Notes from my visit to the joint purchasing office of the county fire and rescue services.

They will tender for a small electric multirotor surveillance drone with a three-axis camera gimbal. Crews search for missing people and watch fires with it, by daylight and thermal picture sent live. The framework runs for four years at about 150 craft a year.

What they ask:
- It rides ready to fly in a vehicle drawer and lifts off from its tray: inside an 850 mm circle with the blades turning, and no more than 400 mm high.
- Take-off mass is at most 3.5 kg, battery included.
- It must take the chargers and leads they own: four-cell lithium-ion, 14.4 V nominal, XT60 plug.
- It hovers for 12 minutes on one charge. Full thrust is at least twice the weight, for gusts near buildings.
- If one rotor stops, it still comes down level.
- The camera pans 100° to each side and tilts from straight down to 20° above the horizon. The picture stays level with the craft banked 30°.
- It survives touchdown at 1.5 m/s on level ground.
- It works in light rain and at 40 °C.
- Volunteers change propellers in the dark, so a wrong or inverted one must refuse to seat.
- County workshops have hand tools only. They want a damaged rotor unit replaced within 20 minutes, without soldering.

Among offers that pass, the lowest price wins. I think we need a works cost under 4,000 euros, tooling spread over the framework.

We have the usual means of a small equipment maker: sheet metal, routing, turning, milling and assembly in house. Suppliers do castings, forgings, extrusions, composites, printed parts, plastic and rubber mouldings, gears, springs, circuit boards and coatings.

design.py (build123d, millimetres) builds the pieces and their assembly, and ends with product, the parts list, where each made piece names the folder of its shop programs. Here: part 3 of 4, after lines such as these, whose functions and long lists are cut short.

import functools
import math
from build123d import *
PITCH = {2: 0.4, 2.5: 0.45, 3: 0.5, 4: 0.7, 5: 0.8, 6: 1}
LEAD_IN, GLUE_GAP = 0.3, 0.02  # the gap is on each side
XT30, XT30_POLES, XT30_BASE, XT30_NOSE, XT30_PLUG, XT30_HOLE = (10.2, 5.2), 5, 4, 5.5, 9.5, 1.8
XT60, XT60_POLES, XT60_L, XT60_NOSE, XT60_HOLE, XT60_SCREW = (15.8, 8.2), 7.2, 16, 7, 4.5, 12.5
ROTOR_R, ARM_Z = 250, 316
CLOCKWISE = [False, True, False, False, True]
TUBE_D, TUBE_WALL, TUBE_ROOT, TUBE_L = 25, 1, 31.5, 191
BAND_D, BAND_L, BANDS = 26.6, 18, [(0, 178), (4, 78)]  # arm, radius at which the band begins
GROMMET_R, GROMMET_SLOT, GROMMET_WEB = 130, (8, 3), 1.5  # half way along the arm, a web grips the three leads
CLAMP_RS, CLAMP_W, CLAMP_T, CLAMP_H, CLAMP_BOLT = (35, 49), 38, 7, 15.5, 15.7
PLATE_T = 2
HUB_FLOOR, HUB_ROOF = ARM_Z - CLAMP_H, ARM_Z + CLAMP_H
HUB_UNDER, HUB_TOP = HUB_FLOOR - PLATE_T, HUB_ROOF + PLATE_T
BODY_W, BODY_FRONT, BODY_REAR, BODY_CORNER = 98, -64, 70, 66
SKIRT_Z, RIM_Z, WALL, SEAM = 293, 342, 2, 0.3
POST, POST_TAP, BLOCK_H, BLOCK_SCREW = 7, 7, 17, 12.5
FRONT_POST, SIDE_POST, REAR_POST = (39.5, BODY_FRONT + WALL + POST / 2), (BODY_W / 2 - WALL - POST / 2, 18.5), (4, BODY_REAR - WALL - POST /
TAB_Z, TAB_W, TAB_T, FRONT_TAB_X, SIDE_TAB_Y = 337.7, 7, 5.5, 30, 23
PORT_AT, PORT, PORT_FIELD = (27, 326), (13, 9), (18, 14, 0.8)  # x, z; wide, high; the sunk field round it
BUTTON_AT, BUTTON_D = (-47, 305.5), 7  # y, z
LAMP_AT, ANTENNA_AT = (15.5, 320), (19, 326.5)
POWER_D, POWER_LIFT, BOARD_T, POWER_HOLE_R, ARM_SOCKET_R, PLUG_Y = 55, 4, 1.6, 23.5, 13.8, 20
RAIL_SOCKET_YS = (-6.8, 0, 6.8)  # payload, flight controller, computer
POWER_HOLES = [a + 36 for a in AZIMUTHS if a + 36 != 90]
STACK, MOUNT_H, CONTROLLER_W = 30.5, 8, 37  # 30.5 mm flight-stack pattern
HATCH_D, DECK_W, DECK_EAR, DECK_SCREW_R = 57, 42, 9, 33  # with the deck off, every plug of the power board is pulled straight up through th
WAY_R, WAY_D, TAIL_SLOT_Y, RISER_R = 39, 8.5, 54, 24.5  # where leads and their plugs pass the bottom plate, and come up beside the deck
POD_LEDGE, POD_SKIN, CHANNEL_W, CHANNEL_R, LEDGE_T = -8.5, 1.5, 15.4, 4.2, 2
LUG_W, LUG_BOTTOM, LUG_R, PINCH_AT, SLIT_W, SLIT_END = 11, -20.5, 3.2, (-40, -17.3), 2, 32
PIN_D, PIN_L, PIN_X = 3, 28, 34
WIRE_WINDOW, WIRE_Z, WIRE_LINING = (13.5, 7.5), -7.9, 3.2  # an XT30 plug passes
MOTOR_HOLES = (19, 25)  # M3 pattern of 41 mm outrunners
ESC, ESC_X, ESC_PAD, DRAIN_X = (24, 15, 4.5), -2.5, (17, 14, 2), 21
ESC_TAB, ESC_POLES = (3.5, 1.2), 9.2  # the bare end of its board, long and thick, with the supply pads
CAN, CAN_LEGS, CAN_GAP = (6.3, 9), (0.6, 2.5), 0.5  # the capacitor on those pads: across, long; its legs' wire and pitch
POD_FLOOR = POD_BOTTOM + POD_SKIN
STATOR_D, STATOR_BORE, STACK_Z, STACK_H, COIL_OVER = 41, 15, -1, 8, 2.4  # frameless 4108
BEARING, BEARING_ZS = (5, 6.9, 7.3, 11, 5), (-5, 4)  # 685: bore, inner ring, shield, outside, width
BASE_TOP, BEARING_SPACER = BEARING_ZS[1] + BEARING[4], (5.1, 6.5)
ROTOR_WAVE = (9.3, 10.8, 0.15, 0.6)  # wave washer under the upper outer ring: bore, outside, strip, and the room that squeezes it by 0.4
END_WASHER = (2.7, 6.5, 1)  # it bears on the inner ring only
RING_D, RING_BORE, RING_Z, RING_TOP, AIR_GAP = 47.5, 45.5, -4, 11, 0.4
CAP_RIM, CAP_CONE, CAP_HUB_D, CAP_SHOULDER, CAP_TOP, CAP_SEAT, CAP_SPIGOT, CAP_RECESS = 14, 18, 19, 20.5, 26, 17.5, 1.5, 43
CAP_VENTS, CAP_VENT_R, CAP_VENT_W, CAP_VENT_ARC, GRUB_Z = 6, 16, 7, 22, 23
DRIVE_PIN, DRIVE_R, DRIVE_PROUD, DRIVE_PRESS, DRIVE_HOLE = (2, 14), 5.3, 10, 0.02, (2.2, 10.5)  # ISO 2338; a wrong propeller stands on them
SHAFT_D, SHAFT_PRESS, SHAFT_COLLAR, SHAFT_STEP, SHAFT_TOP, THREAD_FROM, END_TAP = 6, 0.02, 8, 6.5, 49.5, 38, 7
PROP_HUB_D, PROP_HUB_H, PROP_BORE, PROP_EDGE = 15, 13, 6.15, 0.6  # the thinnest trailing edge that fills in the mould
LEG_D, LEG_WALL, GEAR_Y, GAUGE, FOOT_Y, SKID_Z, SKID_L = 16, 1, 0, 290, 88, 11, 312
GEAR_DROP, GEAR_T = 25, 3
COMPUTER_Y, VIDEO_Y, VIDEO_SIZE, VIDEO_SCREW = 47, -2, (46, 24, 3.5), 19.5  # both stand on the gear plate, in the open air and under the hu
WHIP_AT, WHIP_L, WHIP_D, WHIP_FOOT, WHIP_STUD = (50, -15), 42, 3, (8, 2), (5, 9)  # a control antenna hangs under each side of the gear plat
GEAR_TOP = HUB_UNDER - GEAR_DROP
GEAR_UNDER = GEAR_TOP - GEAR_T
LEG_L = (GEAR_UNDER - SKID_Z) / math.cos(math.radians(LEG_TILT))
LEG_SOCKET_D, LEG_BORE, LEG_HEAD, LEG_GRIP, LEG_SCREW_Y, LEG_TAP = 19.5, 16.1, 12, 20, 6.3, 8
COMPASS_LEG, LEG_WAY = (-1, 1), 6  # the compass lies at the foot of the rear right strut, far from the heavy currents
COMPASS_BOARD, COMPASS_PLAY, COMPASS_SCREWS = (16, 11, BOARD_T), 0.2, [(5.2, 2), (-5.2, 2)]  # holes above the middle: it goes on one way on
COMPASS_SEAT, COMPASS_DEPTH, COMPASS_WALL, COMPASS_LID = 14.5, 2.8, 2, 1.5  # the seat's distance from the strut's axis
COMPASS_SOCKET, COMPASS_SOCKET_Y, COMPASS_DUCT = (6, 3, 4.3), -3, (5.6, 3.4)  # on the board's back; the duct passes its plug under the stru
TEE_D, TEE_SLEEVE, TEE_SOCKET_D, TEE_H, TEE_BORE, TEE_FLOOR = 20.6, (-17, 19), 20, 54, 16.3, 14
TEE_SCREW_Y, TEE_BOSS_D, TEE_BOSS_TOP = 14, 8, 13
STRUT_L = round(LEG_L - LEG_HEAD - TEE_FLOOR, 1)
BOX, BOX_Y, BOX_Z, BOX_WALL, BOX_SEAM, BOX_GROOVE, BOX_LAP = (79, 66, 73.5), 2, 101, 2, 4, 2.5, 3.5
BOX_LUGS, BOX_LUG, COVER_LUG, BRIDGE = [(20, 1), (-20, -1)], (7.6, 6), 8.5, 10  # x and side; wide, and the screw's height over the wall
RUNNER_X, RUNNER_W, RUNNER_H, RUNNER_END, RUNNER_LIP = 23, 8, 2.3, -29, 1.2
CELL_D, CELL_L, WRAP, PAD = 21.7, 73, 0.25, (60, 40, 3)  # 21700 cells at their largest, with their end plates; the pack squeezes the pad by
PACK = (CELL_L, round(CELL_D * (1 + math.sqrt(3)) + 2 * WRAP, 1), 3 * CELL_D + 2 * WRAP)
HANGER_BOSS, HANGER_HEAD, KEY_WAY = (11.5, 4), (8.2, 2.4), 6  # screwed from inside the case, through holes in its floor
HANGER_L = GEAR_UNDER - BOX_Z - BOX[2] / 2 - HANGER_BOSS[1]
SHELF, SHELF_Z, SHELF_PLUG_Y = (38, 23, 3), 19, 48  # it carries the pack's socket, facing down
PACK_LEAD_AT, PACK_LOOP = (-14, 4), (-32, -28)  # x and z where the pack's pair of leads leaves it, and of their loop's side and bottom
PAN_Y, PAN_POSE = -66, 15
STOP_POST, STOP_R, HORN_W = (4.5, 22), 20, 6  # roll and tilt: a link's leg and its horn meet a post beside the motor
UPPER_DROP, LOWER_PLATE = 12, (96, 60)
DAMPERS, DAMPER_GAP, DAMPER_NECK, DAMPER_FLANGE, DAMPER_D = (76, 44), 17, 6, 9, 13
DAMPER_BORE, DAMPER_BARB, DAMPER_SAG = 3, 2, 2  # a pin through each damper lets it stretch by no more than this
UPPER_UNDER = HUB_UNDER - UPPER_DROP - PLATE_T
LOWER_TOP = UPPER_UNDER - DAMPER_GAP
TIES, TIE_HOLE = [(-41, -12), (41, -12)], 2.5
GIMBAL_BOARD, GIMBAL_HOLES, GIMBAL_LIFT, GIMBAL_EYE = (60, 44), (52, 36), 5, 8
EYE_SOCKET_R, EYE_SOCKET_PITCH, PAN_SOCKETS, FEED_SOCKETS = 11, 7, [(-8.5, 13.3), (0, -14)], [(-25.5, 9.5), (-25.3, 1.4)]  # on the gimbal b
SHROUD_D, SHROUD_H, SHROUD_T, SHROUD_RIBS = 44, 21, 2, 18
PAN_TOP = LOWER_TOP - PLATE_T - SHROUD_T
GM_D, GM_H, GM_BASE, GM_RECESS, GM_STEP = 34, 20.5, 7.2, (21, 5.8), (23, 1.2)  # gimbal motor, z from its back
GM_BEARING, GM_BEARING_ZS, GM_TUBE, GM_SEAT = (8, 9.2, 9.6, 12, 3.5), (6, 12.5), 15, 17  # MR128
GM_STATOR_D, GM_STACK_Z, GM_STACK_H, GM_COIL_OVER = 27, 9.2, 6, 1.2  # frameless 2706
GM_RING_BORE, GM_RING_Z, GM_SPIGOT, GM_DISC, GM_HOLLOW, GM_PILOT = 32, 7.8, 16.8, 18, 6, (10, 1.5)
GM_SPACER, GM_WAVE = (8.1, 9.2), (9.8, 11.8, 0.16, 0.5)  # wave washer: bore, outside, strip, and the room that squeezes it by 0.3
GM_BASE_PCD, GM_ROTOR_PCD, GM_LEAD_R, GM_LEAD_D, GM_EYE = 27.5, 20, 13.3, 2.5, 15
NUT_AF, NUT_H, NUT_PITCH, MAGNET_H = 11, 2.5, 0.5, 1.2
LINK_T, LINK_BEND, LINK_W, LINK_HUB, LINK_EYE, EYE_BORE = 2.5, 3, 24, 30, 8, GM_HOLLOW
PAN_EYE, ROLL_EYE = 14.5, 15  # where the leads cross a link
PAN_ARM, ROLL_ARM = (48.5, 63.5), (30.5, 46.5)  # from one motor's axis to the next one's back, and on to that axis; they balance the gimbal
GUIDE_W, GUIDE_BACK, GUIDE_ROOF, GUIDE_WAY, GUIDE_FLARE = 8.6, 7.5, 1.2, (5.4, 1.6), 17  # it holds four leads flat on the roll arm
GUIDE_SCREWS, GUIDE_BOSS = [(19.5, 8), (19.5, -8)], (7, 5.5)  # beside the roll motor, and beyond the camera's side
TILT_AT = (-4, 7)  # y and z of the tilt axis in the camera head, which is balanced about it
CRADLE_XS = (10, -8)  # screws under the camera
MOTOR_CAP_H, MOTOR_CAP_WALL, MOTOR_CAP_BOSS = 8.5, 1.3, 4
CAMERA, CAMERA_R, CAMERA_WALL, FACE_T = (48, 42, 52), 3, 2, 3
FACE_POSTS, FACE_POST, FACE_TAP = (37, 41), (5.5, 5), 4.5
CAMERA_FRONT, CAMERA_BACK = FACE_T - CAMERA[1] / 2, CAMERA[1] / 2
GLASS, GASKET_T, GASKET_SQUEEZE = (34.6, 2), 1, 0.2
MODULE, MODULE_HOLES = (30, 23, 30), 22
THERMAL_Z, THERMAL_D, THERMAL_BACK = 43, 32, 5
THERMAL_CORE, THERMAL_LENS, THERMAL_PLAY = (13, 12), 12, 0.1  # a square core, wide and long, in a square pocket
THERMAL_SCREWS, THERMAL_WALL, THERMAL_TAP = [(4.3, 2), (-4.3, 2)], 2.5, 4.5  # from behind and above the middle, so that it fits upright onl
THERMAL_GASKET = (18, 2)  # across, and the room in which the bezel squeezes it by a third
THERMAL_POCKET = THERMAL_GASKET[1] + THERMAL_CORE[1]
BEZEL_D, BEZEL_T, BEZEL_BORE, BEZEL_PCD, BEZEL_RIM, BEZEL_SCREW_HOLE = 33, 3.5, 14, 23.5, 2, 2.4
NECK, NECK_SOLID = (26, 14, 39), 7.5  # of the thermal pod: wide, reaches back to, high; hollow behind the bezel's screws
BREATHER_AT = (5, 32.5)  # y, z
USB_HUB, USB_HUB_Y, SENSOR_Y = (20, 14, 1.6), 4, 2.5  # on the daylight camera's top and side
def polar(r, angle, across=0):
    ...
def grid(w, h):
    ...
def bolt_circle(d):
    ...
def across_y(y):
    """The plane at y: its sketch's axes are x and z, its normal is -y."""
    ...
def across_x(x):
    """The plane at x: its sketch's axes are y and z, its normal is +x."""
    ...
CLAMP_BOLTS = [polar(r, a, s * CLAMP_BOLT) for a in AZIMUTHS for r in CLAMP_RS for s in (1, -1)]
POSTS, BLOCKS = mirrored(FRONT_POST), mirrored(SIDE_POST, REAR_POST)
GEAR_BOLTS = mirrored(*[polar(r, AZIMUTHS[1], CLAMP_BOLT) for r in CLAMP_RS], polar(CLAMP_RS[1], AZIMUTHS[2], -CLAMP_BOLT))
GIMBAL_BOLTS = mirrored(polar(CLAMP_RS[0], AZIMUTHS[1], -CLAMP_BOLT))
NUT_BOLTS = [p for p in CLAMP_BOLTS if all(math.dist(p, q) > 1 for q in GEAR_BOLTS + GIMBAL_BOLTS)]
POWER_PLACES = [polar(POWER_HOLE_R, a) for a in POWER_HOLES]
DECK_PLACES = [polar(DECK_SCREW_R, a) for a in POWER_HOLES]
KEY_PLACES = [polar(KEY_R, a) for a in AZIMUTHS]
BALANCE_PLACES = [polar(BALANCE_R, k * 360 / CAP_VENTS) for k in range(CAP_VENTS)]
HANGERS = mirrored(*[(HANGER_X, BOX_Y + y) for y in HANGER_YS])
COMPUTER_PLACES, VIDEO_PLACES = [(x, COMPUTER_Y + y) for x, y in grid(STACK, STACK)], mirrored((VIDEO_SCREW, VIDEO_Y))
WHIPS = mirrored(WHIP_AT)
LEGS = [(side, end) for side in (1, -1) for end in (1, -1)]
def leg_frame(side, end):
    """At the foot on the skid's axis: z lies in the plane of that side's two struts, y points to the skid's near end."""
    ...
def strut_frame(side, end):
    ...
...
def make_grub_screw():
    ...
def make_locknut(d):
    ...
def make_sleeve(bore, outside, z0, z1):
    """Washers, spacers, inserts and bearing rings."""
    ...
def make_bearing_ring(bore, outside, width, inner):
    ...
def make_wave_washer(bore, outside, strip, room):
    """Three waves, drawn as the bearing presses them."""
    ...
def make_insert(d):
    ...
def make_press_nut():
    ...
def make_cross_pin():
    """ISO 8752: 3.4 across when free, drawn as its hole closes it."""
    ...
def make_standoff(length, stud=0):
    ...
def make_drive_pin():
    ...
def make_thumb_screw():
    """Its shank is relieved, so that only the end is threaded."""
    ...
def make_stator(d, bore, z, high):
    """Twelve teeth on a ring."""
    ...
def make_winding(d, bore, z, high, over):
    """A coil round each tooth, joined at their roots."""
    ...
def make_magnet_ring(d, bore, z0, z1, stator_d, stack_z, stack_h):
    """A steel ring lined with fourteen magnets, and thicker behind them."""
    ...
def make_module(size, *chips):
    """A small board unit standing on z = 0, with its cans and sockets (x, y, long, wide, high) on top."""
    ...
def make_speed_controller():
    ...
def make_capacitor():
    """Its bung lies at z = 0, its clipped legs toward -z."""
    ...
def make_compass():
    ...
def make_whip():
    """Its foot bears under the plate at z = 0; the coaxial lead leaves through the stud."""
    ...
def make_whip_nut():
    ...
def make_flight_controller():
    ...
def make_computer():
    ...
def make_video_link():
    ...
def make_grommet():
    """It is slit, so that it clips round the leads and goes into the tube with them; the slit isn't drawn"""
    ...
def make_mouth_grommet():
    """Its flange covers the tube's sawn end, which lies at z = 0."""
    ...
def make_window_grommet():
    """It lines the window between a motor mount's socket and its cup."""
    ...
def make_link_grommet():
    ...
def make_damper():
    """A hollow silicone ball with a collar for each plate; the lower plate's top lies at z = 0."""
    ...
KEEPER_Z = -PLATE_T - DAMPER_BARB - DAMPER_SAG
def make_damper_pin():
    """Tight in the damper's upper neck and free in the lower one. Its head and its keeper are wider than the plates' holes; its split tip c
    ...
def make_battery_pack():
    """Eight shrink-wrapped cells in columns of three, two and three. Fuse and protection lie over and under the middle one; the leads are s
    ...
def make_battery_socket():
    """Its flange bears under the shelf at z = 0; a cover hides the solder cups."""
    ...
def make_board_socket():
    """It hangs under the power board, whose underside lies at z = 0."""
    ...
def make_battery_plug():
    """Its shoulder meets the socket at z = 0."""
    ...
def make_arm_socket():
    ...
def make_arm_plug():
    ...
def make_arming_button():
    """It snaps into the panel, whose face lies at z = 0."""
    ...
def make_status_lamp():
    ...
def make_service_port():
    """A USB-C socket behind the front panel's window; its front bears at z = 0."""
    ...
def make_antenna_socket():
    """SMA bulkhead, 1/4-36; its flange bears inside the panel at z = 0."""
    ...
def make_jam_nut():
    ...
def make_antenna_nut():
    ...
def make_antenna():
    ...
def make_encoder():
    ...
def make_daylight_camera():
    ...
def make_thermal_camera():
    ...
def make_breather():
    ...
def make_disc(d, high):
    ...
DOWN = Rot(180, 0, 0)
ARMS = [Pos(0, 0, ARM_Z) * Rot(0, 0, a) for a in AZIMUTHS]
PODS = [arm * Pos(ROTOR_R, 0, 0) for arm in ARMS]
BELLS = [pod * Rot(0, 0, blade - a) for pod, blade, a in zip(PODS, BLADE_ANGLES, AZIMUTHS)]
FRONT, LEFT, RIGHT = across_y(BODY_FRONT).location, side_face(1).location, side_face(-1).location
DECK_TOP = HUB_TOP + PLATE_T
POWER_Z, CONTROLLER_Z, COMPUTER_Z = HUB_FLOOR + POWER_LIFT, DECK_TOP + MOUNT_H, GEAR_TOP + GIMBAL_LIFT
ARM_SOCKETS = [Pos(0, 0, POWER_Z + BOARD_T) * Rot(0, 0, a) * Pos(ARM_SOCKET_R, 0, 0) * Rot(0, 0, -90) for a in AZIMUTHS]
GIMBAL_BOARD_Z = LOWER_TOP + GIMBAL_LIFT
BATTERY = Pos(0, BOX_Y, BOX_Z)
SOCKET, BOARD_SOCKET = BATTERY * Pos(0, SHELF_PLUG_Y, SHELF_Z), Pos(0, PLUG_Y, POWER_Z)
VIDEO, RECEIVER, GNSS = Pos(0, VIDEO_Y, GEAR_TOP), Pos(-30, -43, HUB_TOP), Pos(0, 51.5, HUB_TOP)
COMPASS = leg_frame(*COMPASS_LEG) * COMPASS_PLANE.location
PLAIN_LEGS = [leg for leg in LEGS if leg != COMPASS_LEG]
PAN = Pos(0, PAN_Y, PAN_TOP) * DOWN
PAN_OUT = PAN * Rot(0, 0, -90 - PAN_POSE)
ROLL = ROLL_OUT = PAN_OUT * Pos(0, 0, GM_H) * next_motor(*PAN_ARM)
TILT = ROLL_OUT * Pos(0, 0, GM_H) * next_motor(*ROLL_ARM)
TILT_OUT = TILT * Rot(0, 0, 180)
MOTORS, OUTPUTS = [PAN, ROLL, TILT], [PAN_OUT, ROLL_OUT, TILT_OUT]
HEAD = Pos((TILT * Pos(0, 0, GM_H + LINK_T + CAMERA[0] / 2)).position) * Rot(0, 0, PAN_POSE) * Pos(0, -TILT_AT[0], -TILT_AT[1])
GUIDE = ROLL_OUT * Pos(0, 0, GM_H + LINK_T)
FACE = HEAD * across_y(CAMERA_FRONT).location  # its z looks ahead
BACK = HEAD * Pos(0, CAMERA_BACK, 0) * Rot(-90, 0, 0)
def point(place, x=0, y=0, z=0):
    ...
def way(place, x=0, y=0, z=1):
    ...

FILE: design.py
def lead(d, colour, *corners):
    """A cable from corner to corner, each (body, point), with its bends rounded."""
    spots = [Vector(*p) for _, p in corners]
    runs = [b - a for a, b in zip(spots, spots[1:])]
    turns = [0, *(math.tan(math.radians(a.get_angle(b)) / 2) for a, b in zip(runs, runs[1:])), 0]
    room = [0.98 * run.length / max(turns[k] + turns[k + 1], 0.001) for k, run in enumerate(runs)]
    through = [[corners[0][0], spots[0], runs[0]]]
    for k in range(1, len(runs)):
        reach = turns[k] * min(room[k - 1], room[k], (3.4 if turns[k] > 0.5 else 8) * d)
        through += [[corners[k][0], spots[k] - runs[k - 1].normalized() * reach, runs[k - 1]], [corners[k][0], spots[k] + runs[k].normalized() * reach, runs[k]]]
    through.append([corners[-1][0], spots[-1], runs[-1]])
    return {"d": d, "finish": f"{colour} rubber", "through": [[body, [round(v, 2) for v in p], [round(v, 3) for v in t.normalized()]] for body, p, t in through]}


def on(body, place, *points):
    return [(body, point(place, *p)) for p in points]


def fixed(*points):
    return [("frame", p) for p in points]


def riser(side, across, z):
    """From a socket of the flight controller, down beside the deck to the height z."""
    plugs = CONTROLLER_Z + BOARD_T + 2
    return [(*polar(CONTROLLER_W / 2 - 0.75, side, across), plugs), (*polar(RISER_R, side, across), plugs), (*polar(RISER_R, side, across), z)]


def arm_leads(k):
    """The supply pair is soldered aslant in its plug's open cups. It arches into the mouth grommet, with slack to pull the plug, and ends on each side of the capacitor."""
    floor, inner, outer = POD_FLOOR + ESC[2] / 2, ROTOR_R + ESC_X - ESC[0] / 2, ESC_X + ESC[0] / 2
    pads, plug = floor + ESC_TAB[1] / 2, POWER_Z + BOARD_T + XT30_BASE + XT30_PLUG - ARM_Z
    side, across, aside = ((-90, 0, 0), (0, -8, 0), (90, -7, 1), (90, 7, -1), (180, 8, 0))[k]
    grip = lambda y: (GROMMET_R + 12, y, 0)

    def supply(colour, s):
        y, pole = s * XT30_POLES / 2, s * ESC_POLES / 2
        return lead(3, colour, *on("frame", ARMS[k], (ARM_SOCKET_R, y, plug), (ARM_SOCKET_R + 5.6, y, plug + 5.6), (TUBE_ROOT + 3.5, y, 0), grip(y), (ROTOR_R - PIN_X - 8, y, WIRE_Z + 0.2),
                                   (inner - 6, 0.9 * pole, WIRE_Z), (inner + 2.5, pole, pads + 1.5)))

    entry = [(TUBE_ROOT, 2.5 * aside, -2.5), (CLAMP_RS[1], 0, -2.5), (CLAMP_RS[1] + 15, 0, 0)]
    return [supply("red", 1), supply("black", -1),
            lead(1.2, "white", *fixed(*riser(side, across, ARM_Z + (-2.5 if aside else 4))),
                 *on("frame", ARMS[k], *entry, grip(0), (ROTOR_R - PIN_X - 8, 0, WIRE_Z + 0.6), (inner, 0, WIRE_Z + 0.6), (inner + 2.8, 0, pads + 0.4))),
            *[lead(2.8, "black", *on("frame", PODS[k], (outer, y, floor), (outer + 8.8, y, floor), (outer + 8.8, y, STACK_Z - COIL_OVER))) for y in (-2.9, 0, 2.9)]]


def battery_leads():
    """The pack's own leads hang in a loop behind the case: it gives the slack to pull the plug, and rain drips off it outside."""
    poles = (("red", -XT60_POLES / 2), ("black", XT60_POLES / 2))
    (out_x, out_z), (side, bottom) = PACK_LEAD_AT, PACK_LOOP
    return [*[lead(4, colour, *on("frame", BATTERY, (out_x - x, BOX_BACK, out_z), (side - x, SHELF_PLUG_Y, out_z - 2), (side - x, SHELF_PLUG_Y, bottom - x),
                                  (x, SHELF_PLUG_Y, bottom - x), (x, SHELF_PLUG_Y, SHELF_Z - 4 - XT60_L))) for colour, x in poles],
            *[lead(4, "black", *on("frame", SOCKET, (x, 0, XT60_L - 4), (x, 0, 45)), *on("frame", BOARD_SOCKET, (x, 0, -70), (x, 0, -2 * XT60_L))) for _, x in poles]]

def hub_leads():
    board, middle, gap = POWER_Z + BOARD_T + 5, ARM_Z, SKIRT_Z - 3
    computer, feeds = COMPUTER_Z + BOARD_T + 4, GIMBAL_BOARD_Z + BOARD_T + 4
    (payload_y, controller_y, computer_y), (supply, commands) = RAIL_SOCKET_YS, [(x, PAN_Y + y) for x, y in FEED_SOCKETS]
    front_left, left, right, front_right = POWER_HOLES
    way_down = lambda wedge, across, top, bottom: [(*polar(WAY_R, wedge, across), top), (*polar(WAY_R, wedge, across), bottom)]
    to_tail = lambda x: [(x, TAIL_SLOT_Y, middle), (x, TAIL_SLOT_Y, gap + 1), (x, COMPUTER_Y + 16.5, gap), (x, COMPUTER_Y + 16.5, computer)]
    plugs, port, duct = riser(0, 0, 0)[0][2], PORT_AT[1], point(strut_frame(*COMPASS_LEG), z=TEE_FLOOR - COMPASS_DUCT[1] + 1.2)

    def coaxial(x, y):
        s, low, rim = math.copysign(1, x), gap - 2, HATCH_D / 2 - 2.5
        hatch, round_standoff = polar(rim, front_right + 20 + 2 * s), [(-38, -34, low)] * (s < 0)
        return lead(1.1, "black", *fixed(point(RECEIVER, 7.5, -4 - 1.5 * s, 4), (*polar(WAY_R - 1, front_right + 14 + 2 * s), HUB_TOP + 5), (*hatch, HUB_TOP + 5), (*hatch, middle + 12 - s),
                                         (*polar(rim + 2, front_right, 2.2 * s), middle + 4), *way_down(front_right, 2.2 * s, middle + 2, low), *round_standoff,
                                         (x, y, low), (x, y, GEAR_UNDER + WHIP_STUD[1])))

    return [
        lead(1.5, "red", *fixed((-2, controller_y, board), (-2, controller_y, middle), (*polar(17, right), middle), *riser(180, 0, middle + 3)[::-1])),
        lead(1.3, "red", *fixed((-1, computer_y, board), (-1, computer_y, middle), *to_tail(-1))),
        lead(1.3, "yellow", *fixed((3, payload_y, board), (3, payload_y, middle), *way_down(front_left, 0, middle, gap), point(VIDEO, 10, -11, gap - GEAR_TOP), point(VIDEO, 10, -11, VIDEO_SIZE[2]))),
        lead(1.3, "yellow", *fixed((-3, payload_y, board), (-3, payload_y, middle), *way_down(front_right, 0, middle, gap), (*supply, gap), (*supply, feeds))),
        lead(1.2, "grey", *fixed((*commands, feeds), (*commands, gap), (-14, PAN_Y + 16, gap), (-14, COMPUTER_Y - 16.5 - 14, gap), (-6, COMPUTER_Y - 16.5, gap), (-6, COMPUTER_Y - 16.5, computer))),
        lead(1.2, "grey", *fixed((6, COMPUTER_Y - 16.5, computer), (6, COMPUTER_Y - 16.5, gap), (14, PLUG_Y + 4, gap), point(VIDEO, 12, 11, gap - GEAR_TOP), point(VIDEO, 12, 11, VIDEO_SIZE[2]))),
        lead(1.2, "white", *fixed(*riser(90, -1, middle), *to_tail(1))),
        lead(1.2, "white", *fixed(*riser(-90, -7.5, plugs)[:2], point(RECEIVER, 2, 1, 10), point(RECEIVER, 2, 1, 4.4))),
        lead(1.2, "white", *fixed(*riser(90, 2, plugs)[:2], point(GNSS, -2, -18, 4.5), point(GNSS, -2, -11, 4.5))),
        lead(1.2, "white", *fixed(*riser(180, 2, middle - 2), *way_down(right, 0, middle - 2, GEAR_TOP + 6), (*COMPASS_WAY, GEAR_TOP + 6), (*COMPASS_WAY, GEAR_UNDER), duct,
                                  point(COMPASS, 0, COMPASS_SOCKET_Y, -COMPASS_SOCKET[2]))),
        *[coaxial(*at) for at in WHIPS],
        lead(1.1, "black", *fixed(point(VIDEO, 20, 9, VIDEO_SIZE[2]), point(VIDEO, 20, 9, 12), *way_down(left, -1.5, GEAR_TOP + 14, ANTENNA_AT[1] - 2), (BODY_W / 2 - WALL - 4, *ANTENNA_AT))),
        lead(1.2, "red", *fixed(*riser(-90, 6, middle + 3), (*polar(30, front_left), middle + 3), (*polar(46, front_left), middle + 1), (32, *BUTTON_AT), (BODY_W / 2 - 9, *BUTTON_AT))),
        lead(1.2, "grey", *fixed(*riser(-90, 8, port - 2), (*polar(38, front_left), port - 2), (PORT_AT[0], -46, port), (PORT_AT[0], BODY_FRONT + WALL + 5, port))),
        lead(1, "red", *fixed(*riser(0, 0, LAMP_AT[1]), (*polar(36, left, 3), LAMP_AT[1]), (BODY_W / 2 - WALL - 1, *LAMP_AT)))]


def gimbal_leads():
    """Six leads lie in two rows of three: across is a lead's place in its row, layer its row. Each has a plug of its own, which passes the hollow shafts."""
    over, under, behind = GIMBAL_BOARD_Z + BOARD_T + 1.5, GIMBAL_BOARD_Z - 1.5, -LINK_T - 4.9
    encoder, winding = GM_STEP[1] - 1, [(0, -GM_LEAD_R, GM_BASE), (0, 1.4 - GM_LEAD_R, GM_STACK_Z - GM_COIL_OVER + 0.6)]
    (y, z), side, top = TILT_AT, MODULE[0] / 2, MODULE[2] / 2 + USB_HUB[2]

    def to_roll(socket, across, layer):
        x, y = polar(EYE_SOCKET_R - 1, socket[0], socket[1] * EYE_SOCKET_PITCH / 2)
        low, eye = GM_H + LINK_T + 4 + layer, GM_H + PAN_EYE + layer
        return [*fixed((x, PAN_Y + y, over), point(PAN_OUT, -layer, across, PAN_TOP - over)),
                *on("pan", PAN_OUT, (-layer, across, low), (PAN_ARM[0] - 20, across, low), (PAN_ARM[0] - 6, across, eye), (PAN_ARM[0] - behind - layer, across, eye))]

    def to_tilt(socket, across, layer, lane):
        """Under the lead guide the four lie side by side, each in its lane."""
        low, eye, flat, rise = GM_H + LINK_T + GUIDE_WAY[1] / 2, GM_H + ROLL_EYE - across, (lane - 1.5) * 1.3, GUIDE_FLARE + 6 + 0.9 * across
        return [*to_roll(socket, across, layer), *on("pan", ROLL, (across, layer, behind + layer)),
                *on("roll", ROLL, (across, flat, low), (rise, flat, low), (rise + 1.5, layer, eye), (ROLL_ARM[0] - behind + across, layer, eye))]

    def to_head(socket, across, lane):
        return [*to_tilt(socket, across, 0.65, lane), *on("roll", TILT, (0.65, -across, behind - across))]

    (motor_x, motor_y), (sensor_x, sensor_y) = PAN_SOCKETS
    return [
        lead(1.2, "black", *fixed((motor_x, PAN_Y + motor_y, under)), *on("frame", PAN, (0, -GM_LEAD_R, PAN_TOP - under), *winding)),
        lead(1.2, "grey", *fixed((sensor_x, PAN_Y + sensor_y, under)), *on("frame", PAN, (0, 5.8, PAN_TOP - under), (0, 5.8, encoder))),
        lead(1.2, "black", *to_roll((90, 1), 0, -0.65), *on("pan", ROLL, (0, -GM_LEAD_R, behind - 0.65), *winding)),
        lead(1.2, "grey", *to_roll((90, -1), -1.25, -0.65), *on("pan", ROLL, (-2.6, 5, behind), (-2.6, 5, encoder))),
        lead(1.2, "black", *to_tilt((-90, 1), 1.25, -0.65, 0), *on("roll", TILT, (0, -GM_LEAD_R, behind - 1.25), *winding)),
        lead(1.2, "grey", *to_tilt((-90, -1), -1.25, 0.65, 1), *on("roll", TILT, (2, 5.2, behind + 1.25), (2, 5.2, encoder))),
        lead(1.2, "white", *to_head((180, -1), 0, 2), *on("camera", HEAD, (side + 3.4, y, z), (side + 3.4, y + 2, top - 0.4), (USB_HUB[0] / 2, y + 3, top - 0.4))),
        lead(1.2, "red", *to_head((180, 1), 1.25, 3), *on("camera", HEAD, (side + 1.2, y + 1.5, z - 1.5))),
        lead(1, "red", *on("camera", HEAD, (USB_HUB[0] / 2, SENSOR_Y + 4, top - 0.8), (side + 2.2, SENSOR_Y + 4, top - 0.8), (side + 1.6, SENSOR_Y + 4, z + 3))),
        lead(1.4, "grey", *on("camera", HEAD, (0, 8, top), (0, 8, top + 7), (0, CAMERA_FRONT + 10.5, top + 9), (0, CAMERA_FRONT + 10.5, THERMAL_Z - THERMAL_CORE[0] / 2))),
        lead(1.2, "grey", *on("camera", HEAD, (-7, 8, top), (-7, 8, top + 4.2), (-7, 16.5, top + 4.2), (-7, 16.5, MODULE[2] / 2)))]


def safety_ties():
    """A loose loop through both gimbal plates catches the gimbal if dampers and pins tear."""
    top, under = UPPER_UNDER + PLATE_T, LOWER_TOP - PLATE_T
    loop = [(0, UPPER_UNDER), (0, under - 4.2), (9, under - 4.2), (9, top + 4.2), (0, top + 4.2), (0, top - 0.5)]
    return [lead(1.2, "black", *fixed(*[(x + math.copysign(out, x), PAN_Y + y, z) for out, z in loop])) for x, y in TIES]


if __name__ == "__main__":
    clamp, tube, band, grommet, post, block = make_root_clamp(), make_arm_tube(), make_arm_band(), make_grommet(), make_hub_post(), make_panel_block()
    mount, base, cap, shaft, grub, pin = make_motor_mount(), make_motor_base(), make_rotor_cap(), make_rotor_shaft(), make_grub_screw(), make_cross_pin()
    stator = make_stator(STATOR_D, STATOR_BORE, STACK_Z, STACK_H)
    winding = make_winding(STATOR_D, STATOR_BORE, STACK_Z, STACK_H, COIL_OVER)
    ring = make_magnet_ring(RING_D, RING_BORE, RING_Z, RING_TOP, STATOR_D, STACK_Z, STACK_H)
    controller, controller_pad, drive_pin, thumb_screw = make_speed_controller(), make_controller_pad(), make_drive_pin(), make_thumb_screw()
    arm_socket, arm_plug, battery_plug, damper_pin = make_arm_socket(), make_arm_plug(), make_battery_plug(), make_damper_pin()
    propellers, nut3, nut6 = {False: make_propeller_ccw(), True: make_propeller_cw()}, make_locknut(3), make_locknut(6)
    socket, strut, tee, skid, skid_cap, hanger = make_strut_socket(), make_strut(), make_skid_tee(), make_skid(), make_skid_cap(), make_battery_hanger()
    gear_standoff, gimbal_standoff, post_standoff = make_standoff(GEAR_DROP), make_standoff(UPPER_DROP), make_standoff(UPPER_DROP, 8)
    gm_base, gm_rotor, ring_nut, motor_cap, encoder, damper = make_gimbal_base(), make_gimbal_rotor(), make_ring_nut(), make_motor_cap(), make_encoder(), make_damper()
    gm_stator = make_stator(GM_STATOR_D, GM_TUBE, GM_STACK_Z, GM_STACK_H)
    gm_winding = make_winding(GM_STATOR_D, GM_TUBE, GM_STACK_Z, GM_STACK_H, GM_COIL_OVER)
    gm_ring = make_magnet_ring(GM_D, GM_RING_BORE, GM_RING_Z, GM_DISC, GM_STATOR_D, GM_STACK_Z, GM_STACK_H)
    bezel_screw, window_grommet, wave_washer, rotor_wave = make_bezel_screw(), make_window_grommet(), make_wave_washer(*GM_WAVE), make_wave_washer(*ROTOR_WAVE)
    mouth_grommet, capacitor, whip, whip_nut = make_mouth_grommet(), make_capacitor(), make_whip(), make_whip_nut()
    tabs = [plane.location * Pos(u, TAB_Z, 0) for plane, u in canopy_tabs()]
    post_screws = [*[FRONT * Pos(s * FRONT_POST[0], ARM_Z, 0) for s in (1, -1)], *[side_face(s).location * Pos(s * SIDE_POST[1], HUB_FLOOR + BLOCK_SCREW, 0) for s in (1, -1)],
                   *[Pos(s * REAR_POST[0], BODY_REAR, HUB_FLOOR + BLOCK_SCREW) * Rot(-90, 0, 0) for s in (1, -1)]]
    box_screws = [BATTERY * across_y(BOX_JOINT).location * Pos(at) for at in BOX_SCREWS]
    board_screws = [Pos(x, PAN_Y + y, 0) for x, y in grid(*GIMBAL_HOLES)]
    antenna = LEFT * Pos(*ANTENNA_AT, -WALL)
    dampers = [Pos(x, PAN_Y + y, LOWER_TOP) for x, y in grid(*DAMPERS)]
    stop_posts = [motor * Pos(at) for motor, at in zip(MOTORS[1:], STOP_PLACES)]

    assembly = Compound(children=[
        Pos(0, 0, HUB_UNDER) * make_bottom_plate(),  # Bottom plate-1
        Pos(0, 0, HUB_ROOF) * make_top_plate(),  # Top plate-1
        *[arm * turn * Pos(r, 0, -CLAMP_H) * clamp for turn in (Rot(), DOWN) for arm in ARMS for r in CLAMP_RS],  # Root clamp
        *[Pos(x, y, HUB_TOP) * make_cap_screw(3, 40) for x, y in CLAMP_BOLTS],  # Clamp bolt
        *[Pos(x, y, HUB_UNDER) * DOWN * nut3 for x, y in NUT_BOLTS],  # Clamp nut
        *[Pos(x, y, ARM_Z) * Rot(0, 0, 90) * post for x, y in POSTS],  # Hub post
        *[Pos(x, y, HUB_FLOOR) * Rot(0, 0, 90 * (y == REAR_POST[1])) * block for x, y in BLOCKS],  # Panel block
        *[Pos(x, y, HUB_UNDER) * DOWN * make_button_screw(3, 8) for x, y in BLOCKS],  # Post screw
        *[Pos(x, y, HUB_TOP) * make_button_screw(3, 8) for x, y in POSTS],  # Post screw
        *[arm * Pos(TUBE_ROOT, 0, 0) * tube for arm in ARMS],  # Arm tube
        *[Pos(x, y, HUB_ROOF) * DOWN * make_press_nut() for x, y in KEY_PLACES],  # Key nut
        *[Pos(x, y, HUB_TOP) * make_button_screw(3, 8) for x, y in KEY_PLACES],  # Key screw
        *[arm * Pos(GROMMET_R, 0, 0) * Rot(0, 90, 0) * grommet for arm in ARMS],  # Grommet
        *[arm * Pos(TUBE_ROOT, 0, 0) * Rot(0, 90, 0) * mouth_grommet for arm in ARMS],  # Mouth grommet
        *[ARMS[k] * Pos(r, 0, 0) * Rot(0, 90, 0) * band for k, r in BANDS],  # Arm band
        make_canopy(),  # Canopy-1
        make_front_panel(),  # Front panel-1
        make_left_panel(),  # Left panel-1
        make_right_panel(),  # Right panel-1
        *[tab * Pos(0, 0, -WALL) * make_insert(2.5) for tab in tabs],  # Canopy insert
        *[place * make_button_screw(2.5, 6) for place in tabs],  # Canopy screw
        *[place * make_button_screw(2.5, 8) for place in post_screws],  # Panel screw
        LEFT * Pos(BUTTON_AT) * make_arming_button(),  # Arming button-1
        LEFT * Pos(*LAMP_AT, -WALL - 1) * make_status_lamp(),  # Status lamp-1
        FRONT * Pos(*PORT_AT, -WALL) * make_service_port(),  # Service port-1
        antenna * make_antenna_socket(),  # Antenna socket-1
        antenna * make_jam_nut(),  # Jam nut-1
        antenna * make_antenna_nut(),  # Antenna nut-1
        antenna * make_antenna(),  # Antenna-1
        Pos(0, 0, POWER_Z) * make_power_board(),  # Power board-1
        *[place * arm_socket for place in ARM_SOCKETS],  # Arm socket
        *[place * arm_plug for place in ARM_SOCKETS],  # Arm plug
        BOARD_SOCKET * make_board_socket(),  # Board socket-1
        BOARD_SOCKET * Pos(0, 0, -XT60_L) * battery_plug,  # Board plug-1
        *[Pos(x, y, HUB_FLOOR) * make_sleeve(3, 6, 0, POWER_LIFT) for x, y in POWER_PLACES],  # Power board spacer
        *[Pos(x, y, HUB_UNDER) * DOWN * make_button_screw(3, 12) for x, y in POWER_PLACES],  # Power board screw
        *[Pos(x, y, POWER_Z + BOARD_T) * nut3 for x, y in POWER_PLACES],  # Power board nut
        Pos(0, 0, HUB_TOP) * make_deck_plate(),  # Deck plate-1
        *[Pos(x, y, HUB_ROOF) * DOWN * make_press_nut() for x, y in DECK_PLACES],  # Deck nut
        *[Pos(x, y, DECK_TOP) * make_button_screw(3, 6) for x, y in DECK_PLACES],  # Deck screw
        Pos(0, 0, CONTROLLER_Z) * make_flight_controller(),  # Flight controller-1
        *[Pos(x, y, CONTROLLER_Z) * make_sleeve(3, 7, -MOUNT_H, 0) for x, y in grid(STACK, STACK)],  # Rubber mount
        *[Pos(x, y, z) * turn * make_button_screw(3, 5) for z, turn in ((HUB_TOP, DOWN), (CONTROLLER_Z + BOARD_T, Rot())) for x, y in grid(STACK, STACK)],  # Controller screw
        *[Pos(x, y, GEAR_TOP) * make_sleeve(3.2, 6, 0, GIMBAL_LIFT) for x, y in COMPUTER_PLACES],  # Computer spacer
        Pos(0, COMPUTER_Y, COMPUTER_Z) * make_computer(),  # Computer-1
        *[Pos(x, y, GEAR_UNDER) * DOWN * make_button_screw(3, 16) for x, y in COMPUTER_PLACES],  # Computer screw
        *[Pos(x, y, COMPUTER_Z + BOARD_T) * nut3 for x, y in COMPUTER_PLACES],  # Computer nut
        VIDEO * make_video_link(),  # Video link-1
        *[Pos(x, y, GEAR_TOP + VIDEO_SIZE[2]) * make_button_screw(3, 14) for x, y in VIDEO_PLACES],  # Video screw
        *[Pos(x, y, GEAR_UNDER) * DOWN * nut3 for x, y in VIDEO_PLACES],  # Video nut
        RECEIVER * make_module((16, 14, 3.2), (0, 0, 10, 10, 1.2)),  # Receiver-1
        *[Pos(x, y, GEAR_UNDER) * whip for x, y in WHIPS],  # Control antenna
        *[Pos(x, y, GEAR_TOP) * whip_nut for x, y in WHIPS],  # Control antenna nut
        GNSS * make_module((22, 22, 6), (0, 0, 18, 18, 4)),  # Satellite receiver-1
        COMPASS * make_compass(),  # Compass-1
        COMPASS * make_compass_lid(),  # Compass lid-1
        *[COMPASS * Pos(at) * make_insert(2.5) for at in COMPASS_SCREWS],  # Compass insert
        *[COMPASS * Pos(x, y, COMPASS_DEPTH + COMPASS_PLAY + COMPASS_LID) * make_button_screw(2.5, 8) for x, y in COMPASS_SCREWS],  # Compass screw
        Pos(*COMPASS_WAY, GEAR_UNDER) * make_sleeve(1.2, LEG_WAY + 0.8, 1, GEAR_T),  # Lead seal-1
        *[pod * mount for pod in PODS],  # Motor mount
        *[pod * window_grommet for pod in PODS],  # Window grommet
        *[pod * Pos(-PIN_X, PIN_L / 2, 0) * Rot(90, 0, 0) * pin for pod in PODS],  # Cross pin
        *[pod * across_y(-LUG_W / 2).location * Pos(PINCH_AT) * make_cap_screw(2.5, 10) for pod in PODS],  # Pinch screw
        *[pod * Pos(ESC_X, 0, POD_FLOOR) * controller for pod in PODS],  # Speed controller
        *[pod * Pos(ESC_X - ESC[0] / 2 - CAN_GAP, 0, POD_FLOOR + CAN[0] / 2) * Rot(0, -90, 0) * capacitor for pod in PODS],  # Controller capacitor
        *[pod * Pos(0, 0, POD_FLOOR + ESC[2]) * controller_pad for pod in PODS],  # Controller pad
        *[pod * base for pod in PODS],  # Motor base
        *[pod * Pos(x, y, POD_LEDGE - LEDGE_T) * DOWN * make_button_screw(3, 6) for pod in PODS for x, y in grid(*MOTOR_HOLES)],  # Motor screw
        *[pod * stator for pod in PODS],  # Rotor stator
        *[pod * winding for pod in PODS],  # Rotor winding
        *[pod * Pos(0, 0, z) * make_bearing_ring(*BEARING[2:], False) for pod in PODS for z in BEARING_ZS],  # Rotor bearing outer
        *[bell * Pos(0, 0, z) * make_bearing_ring(*BEARING[:2], BEARING[4], True) for bell in BELLS for z in BEARING_ZS],  # Rotor bearing inner
        *[bell * make_sleeve(*BEARING_SPACER, BEARING_ZS[0] + BEARING[4], BEARING_ZS[1]) for bell in BELLS],  # Rotor spacer
        *[pod * Pos(0, 0, BEARING_ZS[1] - ROTOR_WAVE[3]) * rotor_wave for pod in PODS],  # Rotor wave washer
        *[bell * shaft for bell in BELLS],  # Rotor shaft
        *[bell * cap for bell in BELLS],  # Rotor cap
        *[bell * ring for bell in BELLS],  # Rotor magnet ring
        *[bell * Pos(x, y, CAP_RIM) * make_cap_screw(2, 3) for bell in BELLS for x, y in BALANCE_PLACES],  # Balance screw
        *[bell * Pos(x, y, CAP_TOP + DRIVE_PROUD - DRIVE_PIN[1]) * drive_pin for bell, cw in zip(BELLS, CLOCKWISE) for x, y in drive_places(cw)],  # Drive pin
        *[bell * Pos(SHAFT_D / 2 + 6, 0, GRUB_Z) * Rot(0, 90, 0) * grub for bell in BELLS],  # Grub screw
        *[bell * Pos(0, 0, BEARING_ZS[0] - END_WASHER[2]) * make_sleeve(*END_WASHER[:2], 0, END_WASHER[2]) for bell in BELLS],  # End washer
        *[bell * Pos(0, 0, BEARING_ZS[0] - END_WASHER[2]) * DOWN * make_button_screw(2.5, 6) for bell in BELLS],  # End screw
        *[bell * Pos(0, 0, CAP_TOP) * propellers[cw] for bell, cw in zip(BELLS, CLOCKWISE) if not cw],  # Propeller CCW
        *[bell * Pos(0, 0, CAP_TOP) * propellers[cw] for bell, cw in zip(BELLS, CLOCKWISE) if cw],  # Propeller CW
        *[bell * Pos(0, 0, CAP_TOP + PROP_HUB_H) * make_sleeve(6.4, 12, 0, 1.6) for bell in BELLS],  # Propeller washer
        *[bell * Pos(0, 0, CAP_TOP + PROP_HUB_H + 1.6) * nut6 for bell in BELLS],  # Propeller nut
        *[Pos(x, y, GEAR_TOP) * gear_standoff for x, y in GEAR_BOLTS],  # Gear standoff
        Pos(0, 0, GEAR_UNDER) * make_gear_plate(),  # Gear plate-1
        *[Pos(x, y, GEAR_UNDER) * DOWN * make_button_screw(3, 12) for x, y in GEAR_BOLTS],  # Gear screw
        *[socket_frame(*leg) * socket for leg in LEGS],  # Strut socket
        *[Pos(x, y, GEAR_TOP) * make_button_screw(3, 10) for x, y in LEG_SCREWS],  # Socket screw
        *[strut_frame(*leg) * Pos(0, 0, LEG_L - LEG_HEAD - STRUT_L) * strut for leg in LEGS],  # Strut
        *[leg_frame(*leg) * tee for leg in PLAIN_LEGS],  # Skid tee
        leg_frame(*COMPASS_LEG) * make_compass_tee(),  # Compass tee-1
        *[leg_frame(*leg) * Pos(0, TEE_SCREW_Y, TEE_BOSS_TOP) * make_insert(3) for leg in LEGS],  # Tee insert
        *[leg_frame(*leg) * Pos(0, TEE_SCREW_Y, TEE_BOSS_TOP) * make_button_screw(3, 8) for leg in LEGS],  # Tee screw
        *[leg_frame(side, 1) * Pos(0, -FOOT_Y, 0) * Rot(90, 0, 0) * skid for side in (1, -1)],  # Skid
        *[leg_frame(*leg) * Pos(0, SKID_L / 2 - FOOT_Y, 0) * Rot(-90, 0, 0) * skid_cap for leg in LEGS],  # Skid cap
        *[Pos(x, y, GEAR_UNDER - HANGER_L) * hanger for x, y in HANGERS],  # Battery hanger
        *[Pos(x, y, z) * turn * make_button_screw(4, 12) for z, turn in ((GEAR_TOP, Rot()), (BOX_Z - BOX_FLOOR + HANGER_HEAD[1], DOWN)) for x, y in HANGERS],  # Hanger screw
        BATTERY * make_battery_case(),  # Battery case-1
        BATTERY * make_battery_cover(),  # Battery cover-1
        BATTERY * across_y(BOX_WALL - BOX[1] / 2 + PAD[2]).location * make_battery_pad(),  # Battery pad-1
        BATTERY * Pos(0, BOX_BACK - PACK[1] / 2, BOX_FLOOR + RUNNER_H + PACK[2] / 2) * make_battery_pack(),  # Battery pack-1
        *[place * make_insert(3) for place in box_screws],  # Case insert
        *[place * Pos(0, 0, COVER_LUG) * make_insert(3) for place in box_screws],  # Cover insert
        *[place * Pos(0, 0, COVER_LUG) * thumb_screw for place in box_screws],  # Cover screw
        SOCKET * make_battery_socket(),  # Battery socket-1
        SOCKET * Pos(0, 0, -4) * battery_plug,  # Battery plug-1
        *[SOCKET * Pos(s * XT60_SCREW, 0, SHELF[2]) * make_button_screw(2.5, 8) for s in (1, -1)],  # Plug screw
        *[Pos(x, y, HUB_UNDER - UPPER_DROP) * gimbal_standoff for x, y in GIMBAL_BOLTS],  # Gimbal standoff
        *[Pos(x, y, HUB_UNDER - UPPER_DROP) * post_standoff for x, y in POSTS],  # Post standoff
        Pos(0, PAN_Y, UPPER_UNDER) * make_upper_gimbal_plate(),  # Upper gimbal plate-1
        *[Pos(x, y, UPPER_UNDER) * DOWN * make_button_screw(3, 8) for x, y in GIMBAL_BOLTS + POSTS],  # Gimbal plate screw
        *[place * damper for place in dampers],  # Damper

        *[place * damper_pin for place in dampers],  # Damper pin
        *[place * make_sleeve(DAMPER_BORE - 1.2, DAMPER_FLANGE, KEEPER_Z - 1, KEEPER_Z) for place in dampers],  # Pin keeper
        Pos(0, PAN_Y, LOWER_TOP - PLATE_T) * make_lower_gimbal_plate(),  # Lower gimbal plate-1
        Pos(0, PAN_Y, GIMBAL_BOARD_Z) * make_gimbal_board(),  # Gimbal board-1
        *[place * Pos(0, 0, LOWER_TOP) * make_sleeve(3.2, 6, 0, GIMBAL_LIFT) for place in board_screws],  # Gimbal board spacer
        *[place * Pos(0, 0, LOWER_TOP - PLATE_T) * DOWN * make_button_screw(3, 14) for place in board_screws],  # Gimbal board screw
        *[place * Pos(0, 0, GIMBAL_BOARD_Z + BOARD_T) * nut3 for place in board_screws],  # Gimbal board nut
        PAN * make_pan_shroud(),  # Pan shroud-1
        *[PAN * Pos(x, y, -SHROUD_T - PLATE_T) * DOWN * make_button_screw(2.5, 10) for x, y in bolt_circle(GM_BASE_PCD)],  # Pan motor screw
        *[motor * gm_base for motor in MOTORS],  # Gimbal base
        *[motor * gm_stator for motor in MOTORS],  # Gimbal stator
        *[motor * gm_winding for motor in MOTORS],  # Gimbal winding
        *[motor * encoder for motor in MOTORS],  # Encoder
        *[motor * Pos(0, -GM_LEAD_R, 0) * make_sleeve(1.7, GM_LEAD_D - 2 * GLUE_GAP, -LINK_T, GM_BASE - 0.5) for motor in MOTORS],  # Lead sleeve
        *[motor * Pos(0, 0, z) * make_bearing_ring(*GM_BEARING[2:], False) for motor in MOTORS for z in GM_BEARING_ZS],  # Gimbal bearing outer
        *[out * Pos(0, 0, z) * make_bearing_ring(*GM_BEARING[:2], GM_BEARING[4], True) for out in OUTPUTS for z in GM_BEARING_ZS],  # Gimbal bearing inner
        *[out * make_sleeve(*GM_SPACER, GM_BEARING_ZS[0] + GM_BEARING[4], GM_BEARING_ZS[1]) for out in OUTPUTS],  # Gimbal spacer
        *[motor * Pos(0, 0, GM_BEARING_ZS[1] - GM_WAVE[3]) * wave_washer for motor in MOTORS],  # Wave washer
        *[out * gm_rotor for out in OUTPUTS],  # Gimbal rotor
        *[out * gm_ring for out in OUTPUTS],  # Gimbal magnet ring
        *[out * ring_nut for out in OUTPUTS],  # Ring nut
        *[out * make_sleeve(GM_BEARING[0], NUT_AF, GM_SHAFT_END - MAGNET_H, GM_SHAFT_END) for out in OUTPUTS],  # Encoder magnet
        PAN_OUT * Pos(0, 0, GM_H) * make_pan_arm(),  # Pan arm-1
        ROLL_OUT * Pos(0, 0, GM_H) * make_roll_arm(),  # Roll arm-1
        GUIDE * make_lead_guide(),  # Lead guide-1
        *[GUIDE * Pos(at) * DOWN * make_insert(2.5) for at in GUIDE_SCREWS],  # Guide insert
        *[GUIDE * Pos(x, y, -LINK_T) * DOWN * make_button_screw(2.5, 6) for x, y in GUIDE_SCREWS],  # Guide screw
        TILT_OUT * Pos(0, 0, GM_H) * make_cradle(),  # Cradle-1
        *[out * across_x(arm[0]).location * Pos(0, GM_H + eye, 0) * make_link_grommet() for out, arm, eye in ((PAN_OUT, PAN_ARM, PAN_EYE), (ROLL_OUT, ROLL_ARM, ROLL_EYE))],  # Link grommet
        *[out * Pos(x, y, GM_H + LINK_T) * make_button_screw(2.5, 6) for out in OUTPUTS for x, y in bolt_circle(GM_ROTOR_PCD)],  # Link screw
        *[motor * Pos(0, 0, -LINK_T) * Rot(0, 180, 0) * motor_cap for motor in MOTORS[1:]],  # Motor cap
        *[motor * Pos(x, y, -LINK_T - MOTOR_CAP_BOSS) * DOWN * make_cap_screw(2.5, 12) for motor in MOTORS[1:] for x, y in bolt_circle(GM_BASE_PCD)],  # Cap screw
        *[place * make_sleeve(2.5, STOP_POST[0], 0, STOP_POST[1]) for place in stop_posts],  # Stop post
        *[place * Pos(0, 0, -LINK_T) * DOWN * make_button_screw(2.5, 8) for place in stop_posts],  # Stop screw
        HEAD * make_camera_housing(),  # Camera housing-1
        *[HEAD * Pos(x, TILT_AT[0], -CAMERA[2] / 2) * DOWN * make_insert(2.5) for x in CRADLE_XS],  # Camera insert
        *[HEAD * Pos(x, TILT_AT[0], -CAMERA[2] / 2 - LINK_T) * DOWN * make_button_screw(2.5, 6) for x in CRADLE_XS],  # Cradle screw
        HEAD * make_daylight_camera(),  # Daylight camera-1
        *[BACK * Pos(at) * make_cap_screw(2, 6) for at in grid(MODULE_HOLES, MODULE_HOLES)],  # Camera screw
        HEAD * Pos(MODULE[0] / 2, SENSOR_Y, TILT_AT[1]) * Rot(0, 90, 0) * make_module((12, 12, 1.2), (0, -3.5, 4, 4, 0.8)),  # Inertial sensor-1
        HEAD * Pos(0, USB_HUB_Y, MODULE[2] / 2) * make_module(USB_HUB, (4, 0, 5, 5, 0.9)),  # Camera hub-1
        FACE * DOWN * make_camera_face(),  # Camera face-1
        *[FACE * Pos(x, y, -FACE_POST[1] - 2.5) * DOWN * make_cap_screw(2, 6) for x, y in grid(*FACE_POSTS)],  # Face screw
        FACE * Pos(0, 0, FACE_T) * make_lens_ring(),  # Lens ring-1
        FACE * Pos(0, 0, FACE_T - GASKET_SQUEEZE) * make_lens_gasket(),  # Lens gasket-1
        FACE * Pos(0, 0, FACE_T - GLASS[1]) * make_disc(*GLASS),  # Lens window-1
        FACE * Pos(0, THERMAL_Z, 0) * make_thermal_camera(),  # Thermal camera-1
        *[FACE * Pos(x, THERMAL_Z + y, -THERMAL_POCKET - THERMAL_WALL) * DOWN * make_cap_screw(2, 6) for x, y in THERMAL_SCREWS],  # Thermal screw
        FACE * Pos(0, THERMAL_Z, -THERMAL_GASKET[1]) * make_thermal_gasket(),  # Thermal gasket-1
        FACE * Pos(0, THERMAL_Z, 0) * make_thermal_bezel(),  # Thermal bezel-1
        *[FACE * Pos(x, THERMAL_Z + y, BEZEL_T / 2) * bezel_screw for x, y in bolt_circle(BEZEL_PCD)],  # Bezel screw
        HEAD * across_x(NECK[0] / 2).location * Pos(BREATHER_AT) * make_breather(),  # Breather-1
    ])

    def some(name, *numbers):
        return [f"{name}-{n}" for n in numbers]

    def each(name, count, group=0):
        """The copies of one group, where every group has that many."""
        return some(name, *range(count * group + 1, count * (group + 1) + 1))

    def made(name, material, finish, **more):
        return {name: {"folder": name.lower().replace(" ", "_"), "material": material, "finish": finish, **more}}

    def unit(name, sold_as, material, finish, grams, **more):
        return {name: {"bought": sold_as, "material": material, "finish": finish, "grams": grams, **more}}

    def standard(sold_as, *names, finish="blackened steel"):
        return {name: {"bought": sold_as, "finish": finish} for name in names}

    def thread(d, start, end, male=False, pitch=None):
        return {"male": male, "d": d, "pitch": pitch or PITCH[d], "from": list(start), "to": list(end)}

    def put(copies, come=None, travel=30):
        return {"put": [copies] if isinstance(copies, str) else copies, **({"from": list(come), "travel": travel} if come else {})}

    def group(name, *steps):
        return {"group": name, "steps": list(steps)}

    UP, BELOW, AHEAD = (0, 0, 1), (0, 0, -1), (0, -1, 0)
    CARBON, BLACK, ANODISED, RED = "#303134 plastic", "#252528 plastic", "#1d1d20 anodised aluminium", "#d8343a paint"
    ALLOY, LAMINATE = "aluminium 6061-T6", "phenolic laminate"
    ROTOR_KIT, GIMBAL_KIT = "frameless outrunner motor 4108, 12N14P, 900 rpm/V, 14.8 V 300 W", "frameless gimbal motor 2706, 12N14P, 12 to 17 V, 6 W"
    PROPELLERS = [f"Propeller {'CW' if cw else 'CCW'}-{CLOCKWISE[:k + 1].count(cw)}" for k, cw in enumerate(CLOCKWISE)]
    AXES = ["pan", "roll", "tilt"]
    TEES = ["Compass tee-1" if leg == COMPASS_LEG else f"Skid tee-{PLAIN_LEGS.index(leg) + 1}" for leg in LEGS]

    def drive_pins(k):
        return some("Drive pin", *range(len(drive_places(*CLOCKWISE[:k])) + 1, len(drive_places(*CLOCKWISE[:k + 1])) + 1))

    def rotor_body(k):
        return [*[f"{name}-{k + 1}" for name in ("Rotor shaft", "Rotor cap", "Rotor magnet ring", "Grub screw", "End washer", "End screw", "Propeller washer", "Propeller nut")],
                *each("Rotor bearing inner", 2, k), f"Rotor spacer-{k + 1}", *each("Balance screw", CAP_VENTS, k), *drive_pins(k), PROPELLERS[k]]

    def turning(k):
        return [*[f"{name}-{k + 1}" for name in ("Gimbal rotor", "Gimbal magnet ring", "Gimbal spacer", "Ring nut", "Encoder magnet")], *each("Gimbal bearing inner", 2, k), *each("Link screw", 4, k)]

    def carried(k):
        return [*[f"{name}-{k + 1}" for name in ("Gimbal base", "Gimbal stator", "Gimbal winding", "Encoder", "Lead sleeve", "Wave washer")], *each("Gimbal bearing outer", 2, k),
                f"Motor cap-{k}", *each("Cap screw", 4, k - 1), f"Stop post-{k}", f"Stop screw-{k}"]

    def pod_joins(k):
        n = k + 1
        return [[f"Rotor stator-{n}", f"Motor base-{n}", "glue"], [f"Rotor magnet ring-{n}", f"Rotor cap-{n}", "glue"], [f"Rotor cap-{n}", f"Rotor shaft-{n}", "press"],
                [f"Controller pad-{n}", f"Motor base-{n}", "glue"], [f"Speed controller-{n}", f"Controller pad-{n}", "glue"], [f"Controller capacitor-{n}", f"Speed controller-{n}", "solder"],
                [f"Motor mount-{n}", f"Arm tube-{n}", "clamp"], [f"Cross pin-{n}", f"Motor mount-{n}", "press"],
                *[[ring, f"Motor base-{n}", "glue"] for ring in each("Rotor bearing outer", 2, k)], *[[pin, f"Rotor cap-{n}", "press"] for pin in drive_pins(k)],
                *[[f"{name}-{n}", f"Arm tube-{n}", "press"] for name in ("Grommet", "Mouth grommet")], [f"Window grommet-{n}", f"Motor mount-{n}", "press"],
                [f"Arm socket-{n}", "Power board-1", "solder"], [f"Arm plug-{n}", f"Arm socket-{n}", "press"]]

    def gimbal_joins(k):
        n = k + 1
        return [[f"Gimbal stator-{n}", f"Gimbal base-{n}", "glue"], [f"Gimbal magnet ring-{n}", f"Gimbal rotor-{n}", "glue"], [f"Encoder-{n}", f"Gimbal base-{n}", "glue"],
                [f"Encoder magnet-{n}", f"Ring nut-{n}", "glue"], [f"Lead sleeve-{n}", f"Gimbal base-{n}", "glue"], [f"Gimbal bearing outer-{2 * n - 1}", f"Gimbal base-{n}", "press"]]

    def bearing(kind, n):
        return [f"{kind} bearing outer-{n}", f"{kind} bearing inner-{n}"]

    def arm_steps(k):
        """The controller is soldered to the motor on the bench, and its plugs are threaded through window and tube. The finished arm slides into the hub."""
        n, out = k + 1, way(ARMS[k], 1, 0, 0)
        return [group(f"bell {n}", put(f"Rotor shaft-{n}"), put(f"Rotor cap-{n}", UP, 35), put(f"Grub screw-{n}", way(BELLS[k], 1, 0, 0), 12), put(f"Rotor magnet ring-{n}", BELOW, 20),
                      put(drive_pins(k), UP, 6), put(each("Balance screw", CAP_VENTS, k), UP, 6), put(bearing("Rotor", 2 * n), BELOW, 16), put(f"Rotor spacer-{n}", BELOW, 12)),
                group(f"motor {n}", put(f"Motor base-{n}"), put(bearing("Rotor", 2 * n - 1), BELOW, 12), put(f"Rotor wave washer-{n}", UP, 10),
                      put([f"Rotor stator-{n}", f"Rotor winding-{n}"], UP, 16), put(f"@bell {n}", UP, 20), put(f"End washer-{n}", BELOW, 8), put(f"End screw-{n}", BELOW, 12),
                      put(f"Controller pad-{n}", BELOW, 6), put(f"Speed controller-{n}", BELOW, 8), put(f"Controller capacitor-{n}", way(ARMS[k], -1, 0, 0), 15)),
                group(f"pod {n}", put(f"Motor mount-{n}"), put(f"Window grommet-{n}", way(ARMS[k], -1, 0, 0), 25), put(f"@motor {n}", UP, 35), put(each("Motor screw", 4, k), BELOW, 15)),
                group(f"arm {n}", put(f"Arm tube-{n}"), put(f"Mouth grommet-{n}", way(ARMS[k], -1, 0, 0), 10), put(f"Grommet-{n}", out, ROTOR_R - GROMMET_R),
                      *[put(f"Arm band-{b + 1}", out, ROTOR_R - r) for b, (arm, r) in enumerate(BANDS) if arm == k],
                      put(f"@pod {n}", out, 22), put(f"Cross pin-{n}", way(ARMS[k], 0, 1, 0), 32), put(f"Pinch screw-{n}", way(ARMS[k], 0, -1, 0), 15)),
                put(f"@arm {n}", out, 65), put(f"Key screw-{n}", UP, 12), put(f"Arm plug-{n}", UP, 30)]

    def gimbal_motor_steps(k):
        n, out, back = k + 1, way(MOTORS[k]), way(MOTORS[k], z=-1)
        return [group(f"{AXES[k]} rotor", put(f"Gimbal rotor-{n}"), put(f"Gimbal magnet ring-{n}", back, 20), put(bearing("Gimbal", 2 * n), back, 16), put(f"Gimbal spacer-{n}", back, 12)),
                group(f"{AXES[k]} motor", put(f"Gimbal base-{n}"), put(bearing("Gimbal", 2 * n - 1), back, 14), put(f"Wave washer-{n}", out, 8),
                      put([f"Gimbal stator-{n}", f"Gimbal winding-{n}"], out, 12), put(f"@{AXES[k]} rotor", out, 16),
                      put(f"Ring nut-{n}", back, 10), put(f"Encoder magnet-{n}", back, 8), put(f"Encoder-{n}", back, 6), put(f"Lead sleeve-{n}", back, 10))]

    def leg_steps(k):
        down, compass = way(strut_frame(*LEGS[k]), z=-1), LEGS[k] == COMPASS_LEG
        return [put(f"Strut socket-{k + 1}", BELOW, 10), put(each("Socket screw", 2, k), UP, 15), put(f"Strut-{k + 1}", down, 25),
                group(f"tee {k + 1}", put(TEES[k]), put(f"Tee insert-{k + 1}", way(leg_frame(*LEGS[k])), 8), *[put(each("Compass insert", 2), way(COMPASS), 10)] * compass),
                put(f"@tee {k + 1}", down, 45)]

    outward = [way(place) for place in (FRONT, FRONT, LEFT, RIGHT)]
    ahead, behind = way(FACE), way(BACK)

    product = {
        "name": "Five-rotor surveillance drone with camera gimbal",
        "yearly": 150,
        "pieces": {
            **made("Bottom plate", LAMINATE, CARBON), **made("Top plate", LAMINATE, CARBON), **made("Gear plate", "FR4", CARBON),
            **made("Deck plate", LAMINATE, CARBON), **made("Upper gimbal plate", LAMINATE, CARBON), **made("Lower gimbal plate", LAMINATE, CARBON),
            **made("Arm tube", LAMINATE, CARBON), **made("Strut", LAMINATE, CARBON), **made("Skid", LAMINATE, CARBON),
            **made("Root clamp", "PA6-GF30", BLACK), **made("Hub post", ALLOY, ANODISED), **made("Panel block", ALLOY, ANODISED), **made("Arm band", ALLOY, "#d8343a anodised aluminium"),
            **made("Canopy", "PA12", "#3a3b3e plastic"), **made("Front panel", "PA12", BLACK), **made("Left panel", "PA12", BLACK), **made("Right panel", "PA12", BLACK),
            **made("Motor mount", ALLOY, ANODISED), **made("Motor base", ALLOY, "aluminium"), **made("Rotor cap", ALLOY, ANODISED),
            **made("Rotor shaft", "stainless steel 420", "stainless steel", threads=[thread(6, (0, 0, SHAFT_TOP), (0, 0, THREAD_FROM), male=True)]),
            **made("Propeller CCW", "PA6-GF30", "#48484b plastic"), **made("Propeller CW", "PA6-GF30", "#48484b plastic"),
            **made("Strut socket", ALLOY, ANODISED), **made("Skid tee", "PA12", BLACK), **made("Skid cap", "rubber EPDM", "black rubber"),
            **made("Compass tee", "PA12", BLACK), **made("Compass lid", "PA12", BLACK), **made("Lead guide", "PA12", BLACK),
            **made("Battery hanger", ALLOY, ANODISED), **made("Battery case", "PA12", "#38383b plastic"), **made("Battery cover", "PA12", "#38383b plastic"),
            **made("Battery pad", "foam", "black foam"), **made("Controller pad", "foam", "black foam"), **made("Pan shroud", "PA12", BLACK), **made("Motor cap", "PA12", BLACK),
            **made("Gimbal base", ALLOY, ANODISED),
            **made("Gimbal rotor", ALLOY, ANODISED, threads=[thread(8, (0, 0, GM_SHAFT_END), (0, 0, GM_BEARING_ZS[0] + 0.5), True, NUT_PITCH)]),
